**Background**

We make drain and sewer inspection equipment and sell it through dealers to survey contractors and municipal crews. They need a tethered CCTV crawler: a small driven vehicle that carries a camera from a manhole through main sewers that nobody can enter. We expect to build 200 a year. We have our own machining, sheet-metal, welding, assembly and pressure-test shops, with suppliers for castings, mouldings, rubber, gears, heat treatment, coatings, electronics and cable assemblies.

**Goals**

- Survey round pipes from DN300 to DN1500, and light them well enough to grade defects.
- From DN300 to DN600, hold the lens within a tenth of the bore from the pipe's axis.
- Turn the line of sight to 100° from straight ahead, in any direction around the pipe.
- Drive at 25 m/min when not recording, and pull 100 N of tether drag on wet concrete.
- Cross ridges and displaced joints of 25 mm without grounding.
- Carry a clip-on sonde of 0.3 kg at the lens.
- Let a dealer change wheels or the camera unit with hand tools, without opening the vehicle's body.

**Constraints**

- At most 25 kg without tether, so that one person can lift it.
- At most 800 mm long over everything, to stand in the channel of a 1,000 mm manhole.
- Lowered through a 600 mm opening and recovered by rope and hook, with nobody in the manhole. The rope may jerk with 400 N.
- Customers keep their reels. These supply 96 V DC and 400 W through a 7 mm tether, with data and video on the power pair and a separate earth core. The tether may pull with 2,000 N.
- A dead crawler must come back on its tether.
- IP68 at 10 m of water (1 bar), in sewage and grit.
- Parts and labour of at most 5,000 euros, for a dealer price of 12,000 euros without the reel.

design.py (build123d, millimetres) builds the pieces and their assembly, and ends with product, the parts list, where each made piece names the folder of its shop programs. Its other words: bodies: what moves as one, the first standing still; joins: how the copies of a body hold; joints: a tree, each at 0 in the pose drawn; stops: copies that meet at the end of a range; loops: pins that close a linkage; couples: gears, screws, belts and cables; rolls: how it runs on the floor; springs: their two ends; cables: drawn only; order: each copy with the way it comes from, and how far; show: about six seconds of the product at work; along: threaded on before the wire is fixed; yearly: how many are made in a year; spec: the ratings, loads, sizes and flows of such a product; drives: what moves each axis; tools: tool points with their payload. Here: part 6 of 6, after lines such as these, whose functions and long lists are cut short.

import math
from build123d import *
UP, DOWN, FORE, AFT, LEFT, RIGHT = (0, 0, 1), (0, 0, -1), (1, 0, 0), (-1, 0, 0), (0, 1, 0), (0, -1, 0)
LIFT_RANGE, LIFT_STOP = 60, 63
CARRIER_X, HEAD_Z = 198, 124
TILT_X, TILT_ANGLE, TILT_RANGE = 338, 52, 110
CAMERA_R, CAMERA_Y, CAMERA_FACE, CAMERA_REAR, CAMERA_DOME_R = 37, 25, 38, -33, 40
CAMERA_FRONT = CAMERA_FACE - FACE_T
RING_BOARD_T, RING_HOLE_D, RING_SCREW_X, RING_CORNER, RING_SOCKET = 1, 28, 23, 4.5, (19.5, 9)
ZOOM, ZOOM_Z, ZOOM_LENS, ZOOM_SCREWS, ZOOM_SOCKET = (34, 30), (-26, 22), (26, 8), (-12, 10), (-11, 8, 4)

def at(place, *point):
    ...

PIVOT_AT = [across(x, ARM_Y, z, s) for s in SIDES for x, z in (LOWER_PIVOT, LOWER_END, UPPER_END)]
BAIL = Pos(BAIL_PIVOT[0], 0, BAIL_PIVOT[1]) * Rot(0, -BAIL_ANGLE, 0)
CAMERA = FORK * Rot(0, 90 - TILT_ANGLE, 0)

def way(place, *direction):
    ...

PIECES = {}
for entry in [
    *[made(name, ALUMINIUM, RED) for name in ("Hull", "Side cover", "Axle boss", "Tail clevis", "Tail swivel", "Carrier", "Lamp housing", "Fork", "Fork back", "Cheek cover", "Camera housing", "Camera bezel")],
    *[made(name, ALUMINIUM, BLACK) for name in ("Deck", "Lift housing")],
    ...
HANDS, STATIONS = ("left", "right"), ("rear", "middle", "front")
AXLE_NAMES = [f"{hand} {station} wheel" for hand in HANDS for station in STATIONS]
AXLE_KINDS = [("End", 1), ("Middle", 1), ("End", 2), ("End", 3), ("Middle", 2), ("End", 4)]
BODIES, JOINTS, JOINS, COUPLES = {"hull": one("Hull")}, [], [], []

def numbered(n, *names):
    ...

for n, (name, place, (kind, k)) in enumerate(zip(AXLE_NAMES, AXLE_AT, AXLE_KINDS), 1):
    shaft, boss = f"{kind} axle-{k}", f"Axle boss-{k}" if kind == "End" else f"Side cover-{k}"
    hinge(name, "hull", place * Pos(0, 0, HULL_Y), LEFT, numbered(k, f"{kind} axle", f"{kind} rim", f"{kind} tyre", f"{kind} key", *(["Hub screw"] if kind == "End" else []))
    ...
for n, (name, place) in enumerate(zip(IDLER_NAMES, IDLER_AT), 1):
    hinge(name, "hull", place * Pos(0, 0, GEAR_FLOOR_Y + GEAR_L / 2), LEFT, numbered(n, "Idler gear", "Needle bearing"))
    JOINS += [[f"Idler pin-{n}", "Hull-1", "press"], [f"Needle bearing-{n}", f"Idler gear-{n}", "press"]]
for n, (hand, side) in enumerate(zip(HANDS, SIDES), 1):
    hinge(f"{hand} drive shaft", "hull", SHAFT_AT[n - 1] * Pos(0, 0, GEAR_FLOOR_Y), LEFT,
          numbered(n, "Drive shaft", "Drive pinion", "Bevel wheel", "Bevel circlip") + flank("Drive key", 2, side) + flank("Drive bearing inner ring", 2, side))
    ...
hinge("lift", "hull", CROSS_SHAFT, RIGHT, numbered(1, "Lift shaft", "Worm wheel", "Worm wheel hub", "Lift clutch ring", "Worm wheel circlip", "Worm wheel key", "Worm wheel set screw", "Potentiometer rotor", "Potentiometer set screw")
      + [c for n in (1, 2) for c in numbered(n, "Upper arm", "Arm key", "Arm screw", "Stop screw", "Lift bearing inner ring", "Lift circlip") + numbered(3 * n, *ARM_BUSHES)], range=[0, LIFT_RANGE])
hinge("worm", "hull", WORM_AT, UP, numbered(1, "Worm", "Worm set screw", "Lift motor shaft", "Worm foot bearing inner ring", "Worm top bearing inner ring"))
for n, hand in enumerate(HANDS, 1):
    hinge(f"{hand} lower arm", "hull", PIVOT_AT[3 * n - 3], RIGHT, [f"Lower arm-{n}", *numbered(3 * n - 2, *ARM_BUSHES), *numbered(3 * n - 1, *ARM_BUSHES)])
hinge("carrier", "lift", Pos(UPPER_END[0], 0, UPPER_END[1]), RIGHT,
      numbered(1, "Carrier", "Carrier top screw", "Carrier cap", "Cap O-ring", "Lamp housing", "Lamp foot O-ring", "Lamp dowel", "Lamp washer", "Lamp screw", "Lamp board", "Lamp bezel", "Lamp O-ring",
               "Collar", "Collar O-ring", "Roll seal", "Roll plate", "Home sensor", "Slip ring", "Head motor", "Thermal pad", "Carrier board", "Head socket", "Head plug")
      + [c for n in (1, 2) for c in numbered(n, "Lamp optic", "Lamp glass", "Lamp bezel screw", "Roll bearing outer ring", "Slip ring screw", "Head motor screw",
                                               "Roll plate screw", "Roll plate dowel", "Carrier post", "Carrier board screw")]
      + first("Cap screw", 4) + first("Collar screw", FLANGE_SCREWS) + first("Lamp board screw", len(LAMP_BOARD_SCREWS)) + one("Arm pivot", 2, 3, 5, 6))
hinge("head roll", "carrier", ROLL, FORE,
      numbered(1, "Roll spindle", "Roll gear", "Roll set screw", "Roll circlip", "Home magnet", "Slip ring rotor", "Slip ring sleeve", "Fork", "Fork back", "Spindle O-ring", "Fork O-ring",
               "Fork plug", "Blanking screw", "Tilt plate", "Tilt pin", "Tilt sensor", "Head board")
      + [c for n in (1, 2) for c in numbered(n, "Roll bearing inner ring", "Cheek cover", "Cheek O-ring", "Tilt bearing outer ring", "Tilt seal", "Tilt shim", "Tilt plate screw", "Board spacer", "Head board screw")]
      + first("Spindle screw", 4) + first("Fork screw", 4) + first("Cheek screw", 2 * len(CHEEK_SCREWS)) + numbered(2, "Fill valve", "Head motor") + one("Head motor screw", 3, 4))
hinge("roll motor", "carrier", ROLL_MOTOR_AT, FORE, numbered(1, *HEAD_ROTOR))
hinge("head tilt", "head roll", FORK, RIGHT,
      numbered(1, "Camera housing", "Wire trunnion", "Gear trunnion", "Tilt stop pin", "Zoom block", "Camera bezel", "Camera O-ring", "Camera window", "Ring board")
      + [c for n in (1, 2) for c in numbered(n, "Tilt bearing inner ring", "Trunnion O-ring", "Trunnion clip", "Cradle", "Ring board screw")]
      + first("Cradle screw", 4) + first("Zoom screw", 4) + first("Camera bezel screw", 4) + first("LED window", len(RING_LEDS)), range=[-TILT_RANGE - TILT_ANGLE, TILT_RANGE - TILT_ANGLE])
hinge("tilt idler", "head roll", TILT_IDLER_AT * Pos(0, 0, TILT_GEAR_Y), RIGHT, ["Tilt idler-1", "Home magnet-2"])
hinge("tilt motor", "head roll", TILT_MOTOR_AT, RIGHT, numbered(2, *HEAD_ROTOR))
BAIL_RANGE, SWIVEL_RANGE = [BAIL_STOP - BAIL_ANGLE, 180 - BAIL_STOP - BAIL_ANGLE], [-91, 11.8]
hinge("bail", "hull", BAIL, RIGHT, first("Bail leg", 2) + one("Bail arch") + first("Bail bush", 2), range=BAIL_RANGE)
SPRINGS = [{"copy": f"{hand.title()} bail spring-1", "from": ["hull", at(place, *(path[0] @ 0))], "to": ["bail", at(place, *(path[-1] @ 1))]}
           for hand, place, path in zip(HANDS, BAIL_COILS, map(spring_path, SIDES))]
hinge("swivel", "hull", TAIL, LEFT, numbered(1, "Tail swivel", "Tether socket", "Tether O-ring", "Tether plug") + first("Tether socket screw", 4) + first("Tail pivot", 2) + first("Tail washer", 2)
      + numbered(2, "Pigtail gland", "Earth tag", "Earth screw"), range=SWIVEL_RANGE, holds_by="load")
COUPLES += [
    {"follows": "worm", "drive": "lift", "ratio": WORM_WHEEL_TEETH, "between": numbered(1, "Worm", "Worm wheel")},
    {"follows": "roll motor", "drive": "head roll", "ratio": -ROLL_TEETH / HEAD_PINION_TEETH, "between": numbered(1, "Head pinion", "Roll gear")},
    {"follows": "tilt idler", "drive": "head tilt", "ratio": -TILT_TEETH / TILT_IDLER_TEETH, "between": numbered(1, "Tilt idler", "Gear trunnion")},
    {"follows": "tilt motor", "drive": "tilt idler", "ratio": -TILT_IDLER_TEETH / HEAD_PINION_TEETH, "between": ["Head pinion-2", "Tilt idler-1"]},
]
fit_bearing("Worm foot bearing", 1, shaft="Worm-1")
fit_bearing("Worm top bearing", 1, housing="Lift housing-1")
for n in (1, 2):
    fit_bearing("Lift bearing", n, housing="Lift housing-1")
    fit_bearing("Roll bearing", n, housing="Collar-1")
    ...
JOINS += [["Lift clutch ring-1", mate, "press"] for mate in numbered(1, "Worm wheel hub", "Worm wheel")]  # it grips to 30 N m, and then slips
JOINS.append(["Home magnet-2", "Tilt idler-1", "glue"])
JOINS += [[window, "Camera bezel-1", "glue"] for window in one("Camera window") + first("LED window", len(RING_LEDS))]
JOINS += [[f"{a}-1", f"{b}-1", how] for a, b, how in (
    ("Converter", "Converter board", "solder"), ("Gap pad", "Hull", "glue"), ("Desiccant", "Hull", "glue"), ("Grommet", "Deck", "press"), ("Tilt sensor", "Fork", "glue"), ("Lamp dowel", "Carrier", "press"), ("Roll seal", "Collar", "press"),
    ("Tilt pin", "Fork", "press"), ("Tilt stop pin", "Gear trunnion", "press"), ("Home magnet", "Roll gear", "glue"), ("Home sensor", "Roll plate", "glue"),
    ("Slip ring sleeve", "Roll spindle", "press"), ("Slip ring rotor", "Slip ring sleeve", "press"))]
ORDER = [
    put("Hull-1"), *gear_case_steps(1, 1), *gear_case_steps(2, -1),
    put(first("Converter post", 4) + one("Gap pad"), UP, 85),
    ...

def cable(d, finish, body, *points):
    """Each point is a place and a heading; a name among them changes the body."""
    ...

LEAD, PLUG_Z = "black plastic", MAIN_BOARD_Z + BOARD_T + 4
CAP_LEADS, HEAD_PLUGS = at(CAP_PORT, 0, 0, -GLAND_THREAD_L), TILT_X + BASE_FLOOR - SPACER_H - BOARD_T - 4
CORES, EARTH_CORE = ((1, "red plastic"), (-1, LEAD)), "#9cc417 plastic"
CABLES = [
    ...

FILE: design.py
    cable(1.5, LEAD, "head roll", ((HEAD_PLUGS, 10, HEAD_Z + 17), AFT), ((263, 14, 130), DOWN), ((271, 24, 115), LEFT), ((275, 34, 115), (0.3, 1, 0)), ((284, 40, 117), FORE),
          ((TILT_X - 5, 41, HEAD_Z), FORE), ((TILT_X, 36, HEAD_Z), RIGHT), "head tilt",
          *[(at(CAMERA, *point), way(CAMERA, *heading)) for point, heading in (((0, 21, -1), RIGHT), ((0, 16.2, 3.8), UP), ((ZOOM_SOCKET[0] + 3, 16.5, 14), (-0.6, 0, 1)), ((ZOOM_SOCKET[0], 11.5, 19), RIGHT))]),
    *[cable(1, core, "head tilt", *[(at(CAMERA, x, RING_SOCKET[1] + 0.5 * k, z), way(CAMERA, *heading))
                                    for x, z, heading in ((ZOOM[0] / 2, 14, FORE), (RING_SOCKET[0] + 1, 18, UP), (RING_SOCKET[0] + 1, CAMERA_FRONT - 1, UP))]) for k, core in CORES],
]

product = {
    "name": "Six-wheel sewer inspection crawler",
    "yearly": 200,
    "pieces": PIECES,
    "bodies": BODIES,
    "joins": JOINS,
    "joints": JOINTS,
    "stops": [{"joint": "lift", "at": 0, "between": ["Stop screw-1", "Lift bracket-1"]},
              *[{"joint": "bail", "at": end, "between": ["Bail leg-1", "Bail block-1"]} for end in BAIL_RANGE],
              *[{"joint": "swivel", "at": end, "between": ["Tail swivel-1", "Tail clevis-1"]} for end in SWIVEL_RANGE]],
    "loops": [{"between": [f"{hand} lower arm", "carrier"], "at": at(place, 0, 0, 0), "axis": list(RIGHT)} for hand, place in zip(HANDS, PIVOT_AT[1::3])],
    "couples": COUPLES,
    "springs": SPRINGS,
    "rolls": {"along": list(FORE), "wheels": [[name, f"End tyre-{k}"] for name, (kind, k) in zip(AXLE_NAMES, AXLE_KINDS) if kind == "End"]},  # the middle wheels bear only on steps and debris
    "drives": [
        *[{"joint": f"{hand} rear wheel", "by": numbered(n, "Drive motor", "Drive motor shaft"), "rated": 5, "peak": 10, "speed": 444} for n, hand in enumerate(HANDS, 1)],
        {"joint": "lift", "by": numbered(1, "Lift motor", "Lift motor shaft"), "rated": 14, "peak": 20, "speed": 6},
        {"joint": "head roll", "by": numbered(1, "Head motor", "Head motor shaft"), "rated": 0.75, "peak": 1.2, "speed": 48},
        {"joint": "head tilt", "by": numbered(2, "Head motor", "Head motor shaft"), "rated": 0.6, "peak": 1, "speed": 56},
    ],
    "tools": [{"on": "Camera window-1", "at": at(CAMERA, 0, 0, CAMERA_FACE), "payload_kg": 0.3}],  # a clip-on sonde or laser ring
    "cables": CABLES,
    "order": ORDER,
    "show": [
        {"move": {"swivel": SWIVEL_RANGE[0]}, "seconds": 0.5},
        {"light": True, "move": {"head tilt": -TILT_ANGLE, "bail": BAIL_RANGE[1]}, "seconds": 1},
        {"move": {"roll": 400}, "seconds": 1.5},
        {"move": {"lift": LIFT_RANGE}, "seconds": 1.5},
        {"move": {"head tilt": 90 - TILT_ANGLE}, "seconds": 1},
        {"move": {"head roll": 360}, "seconds": 1.5},
    ],
    "spec": {"grams": 20000, "volts": 96, "watts": 400, "ip": 68,
             "loads": [{"on": "Bail arch-1", "newtons": 400, "way": way(BAIL, *FORE)}, {"on": "Tether plug-1", "newtons": 2000, "way": list(UP)}, {"in": "Hull-1", "bar": 1}]},
}
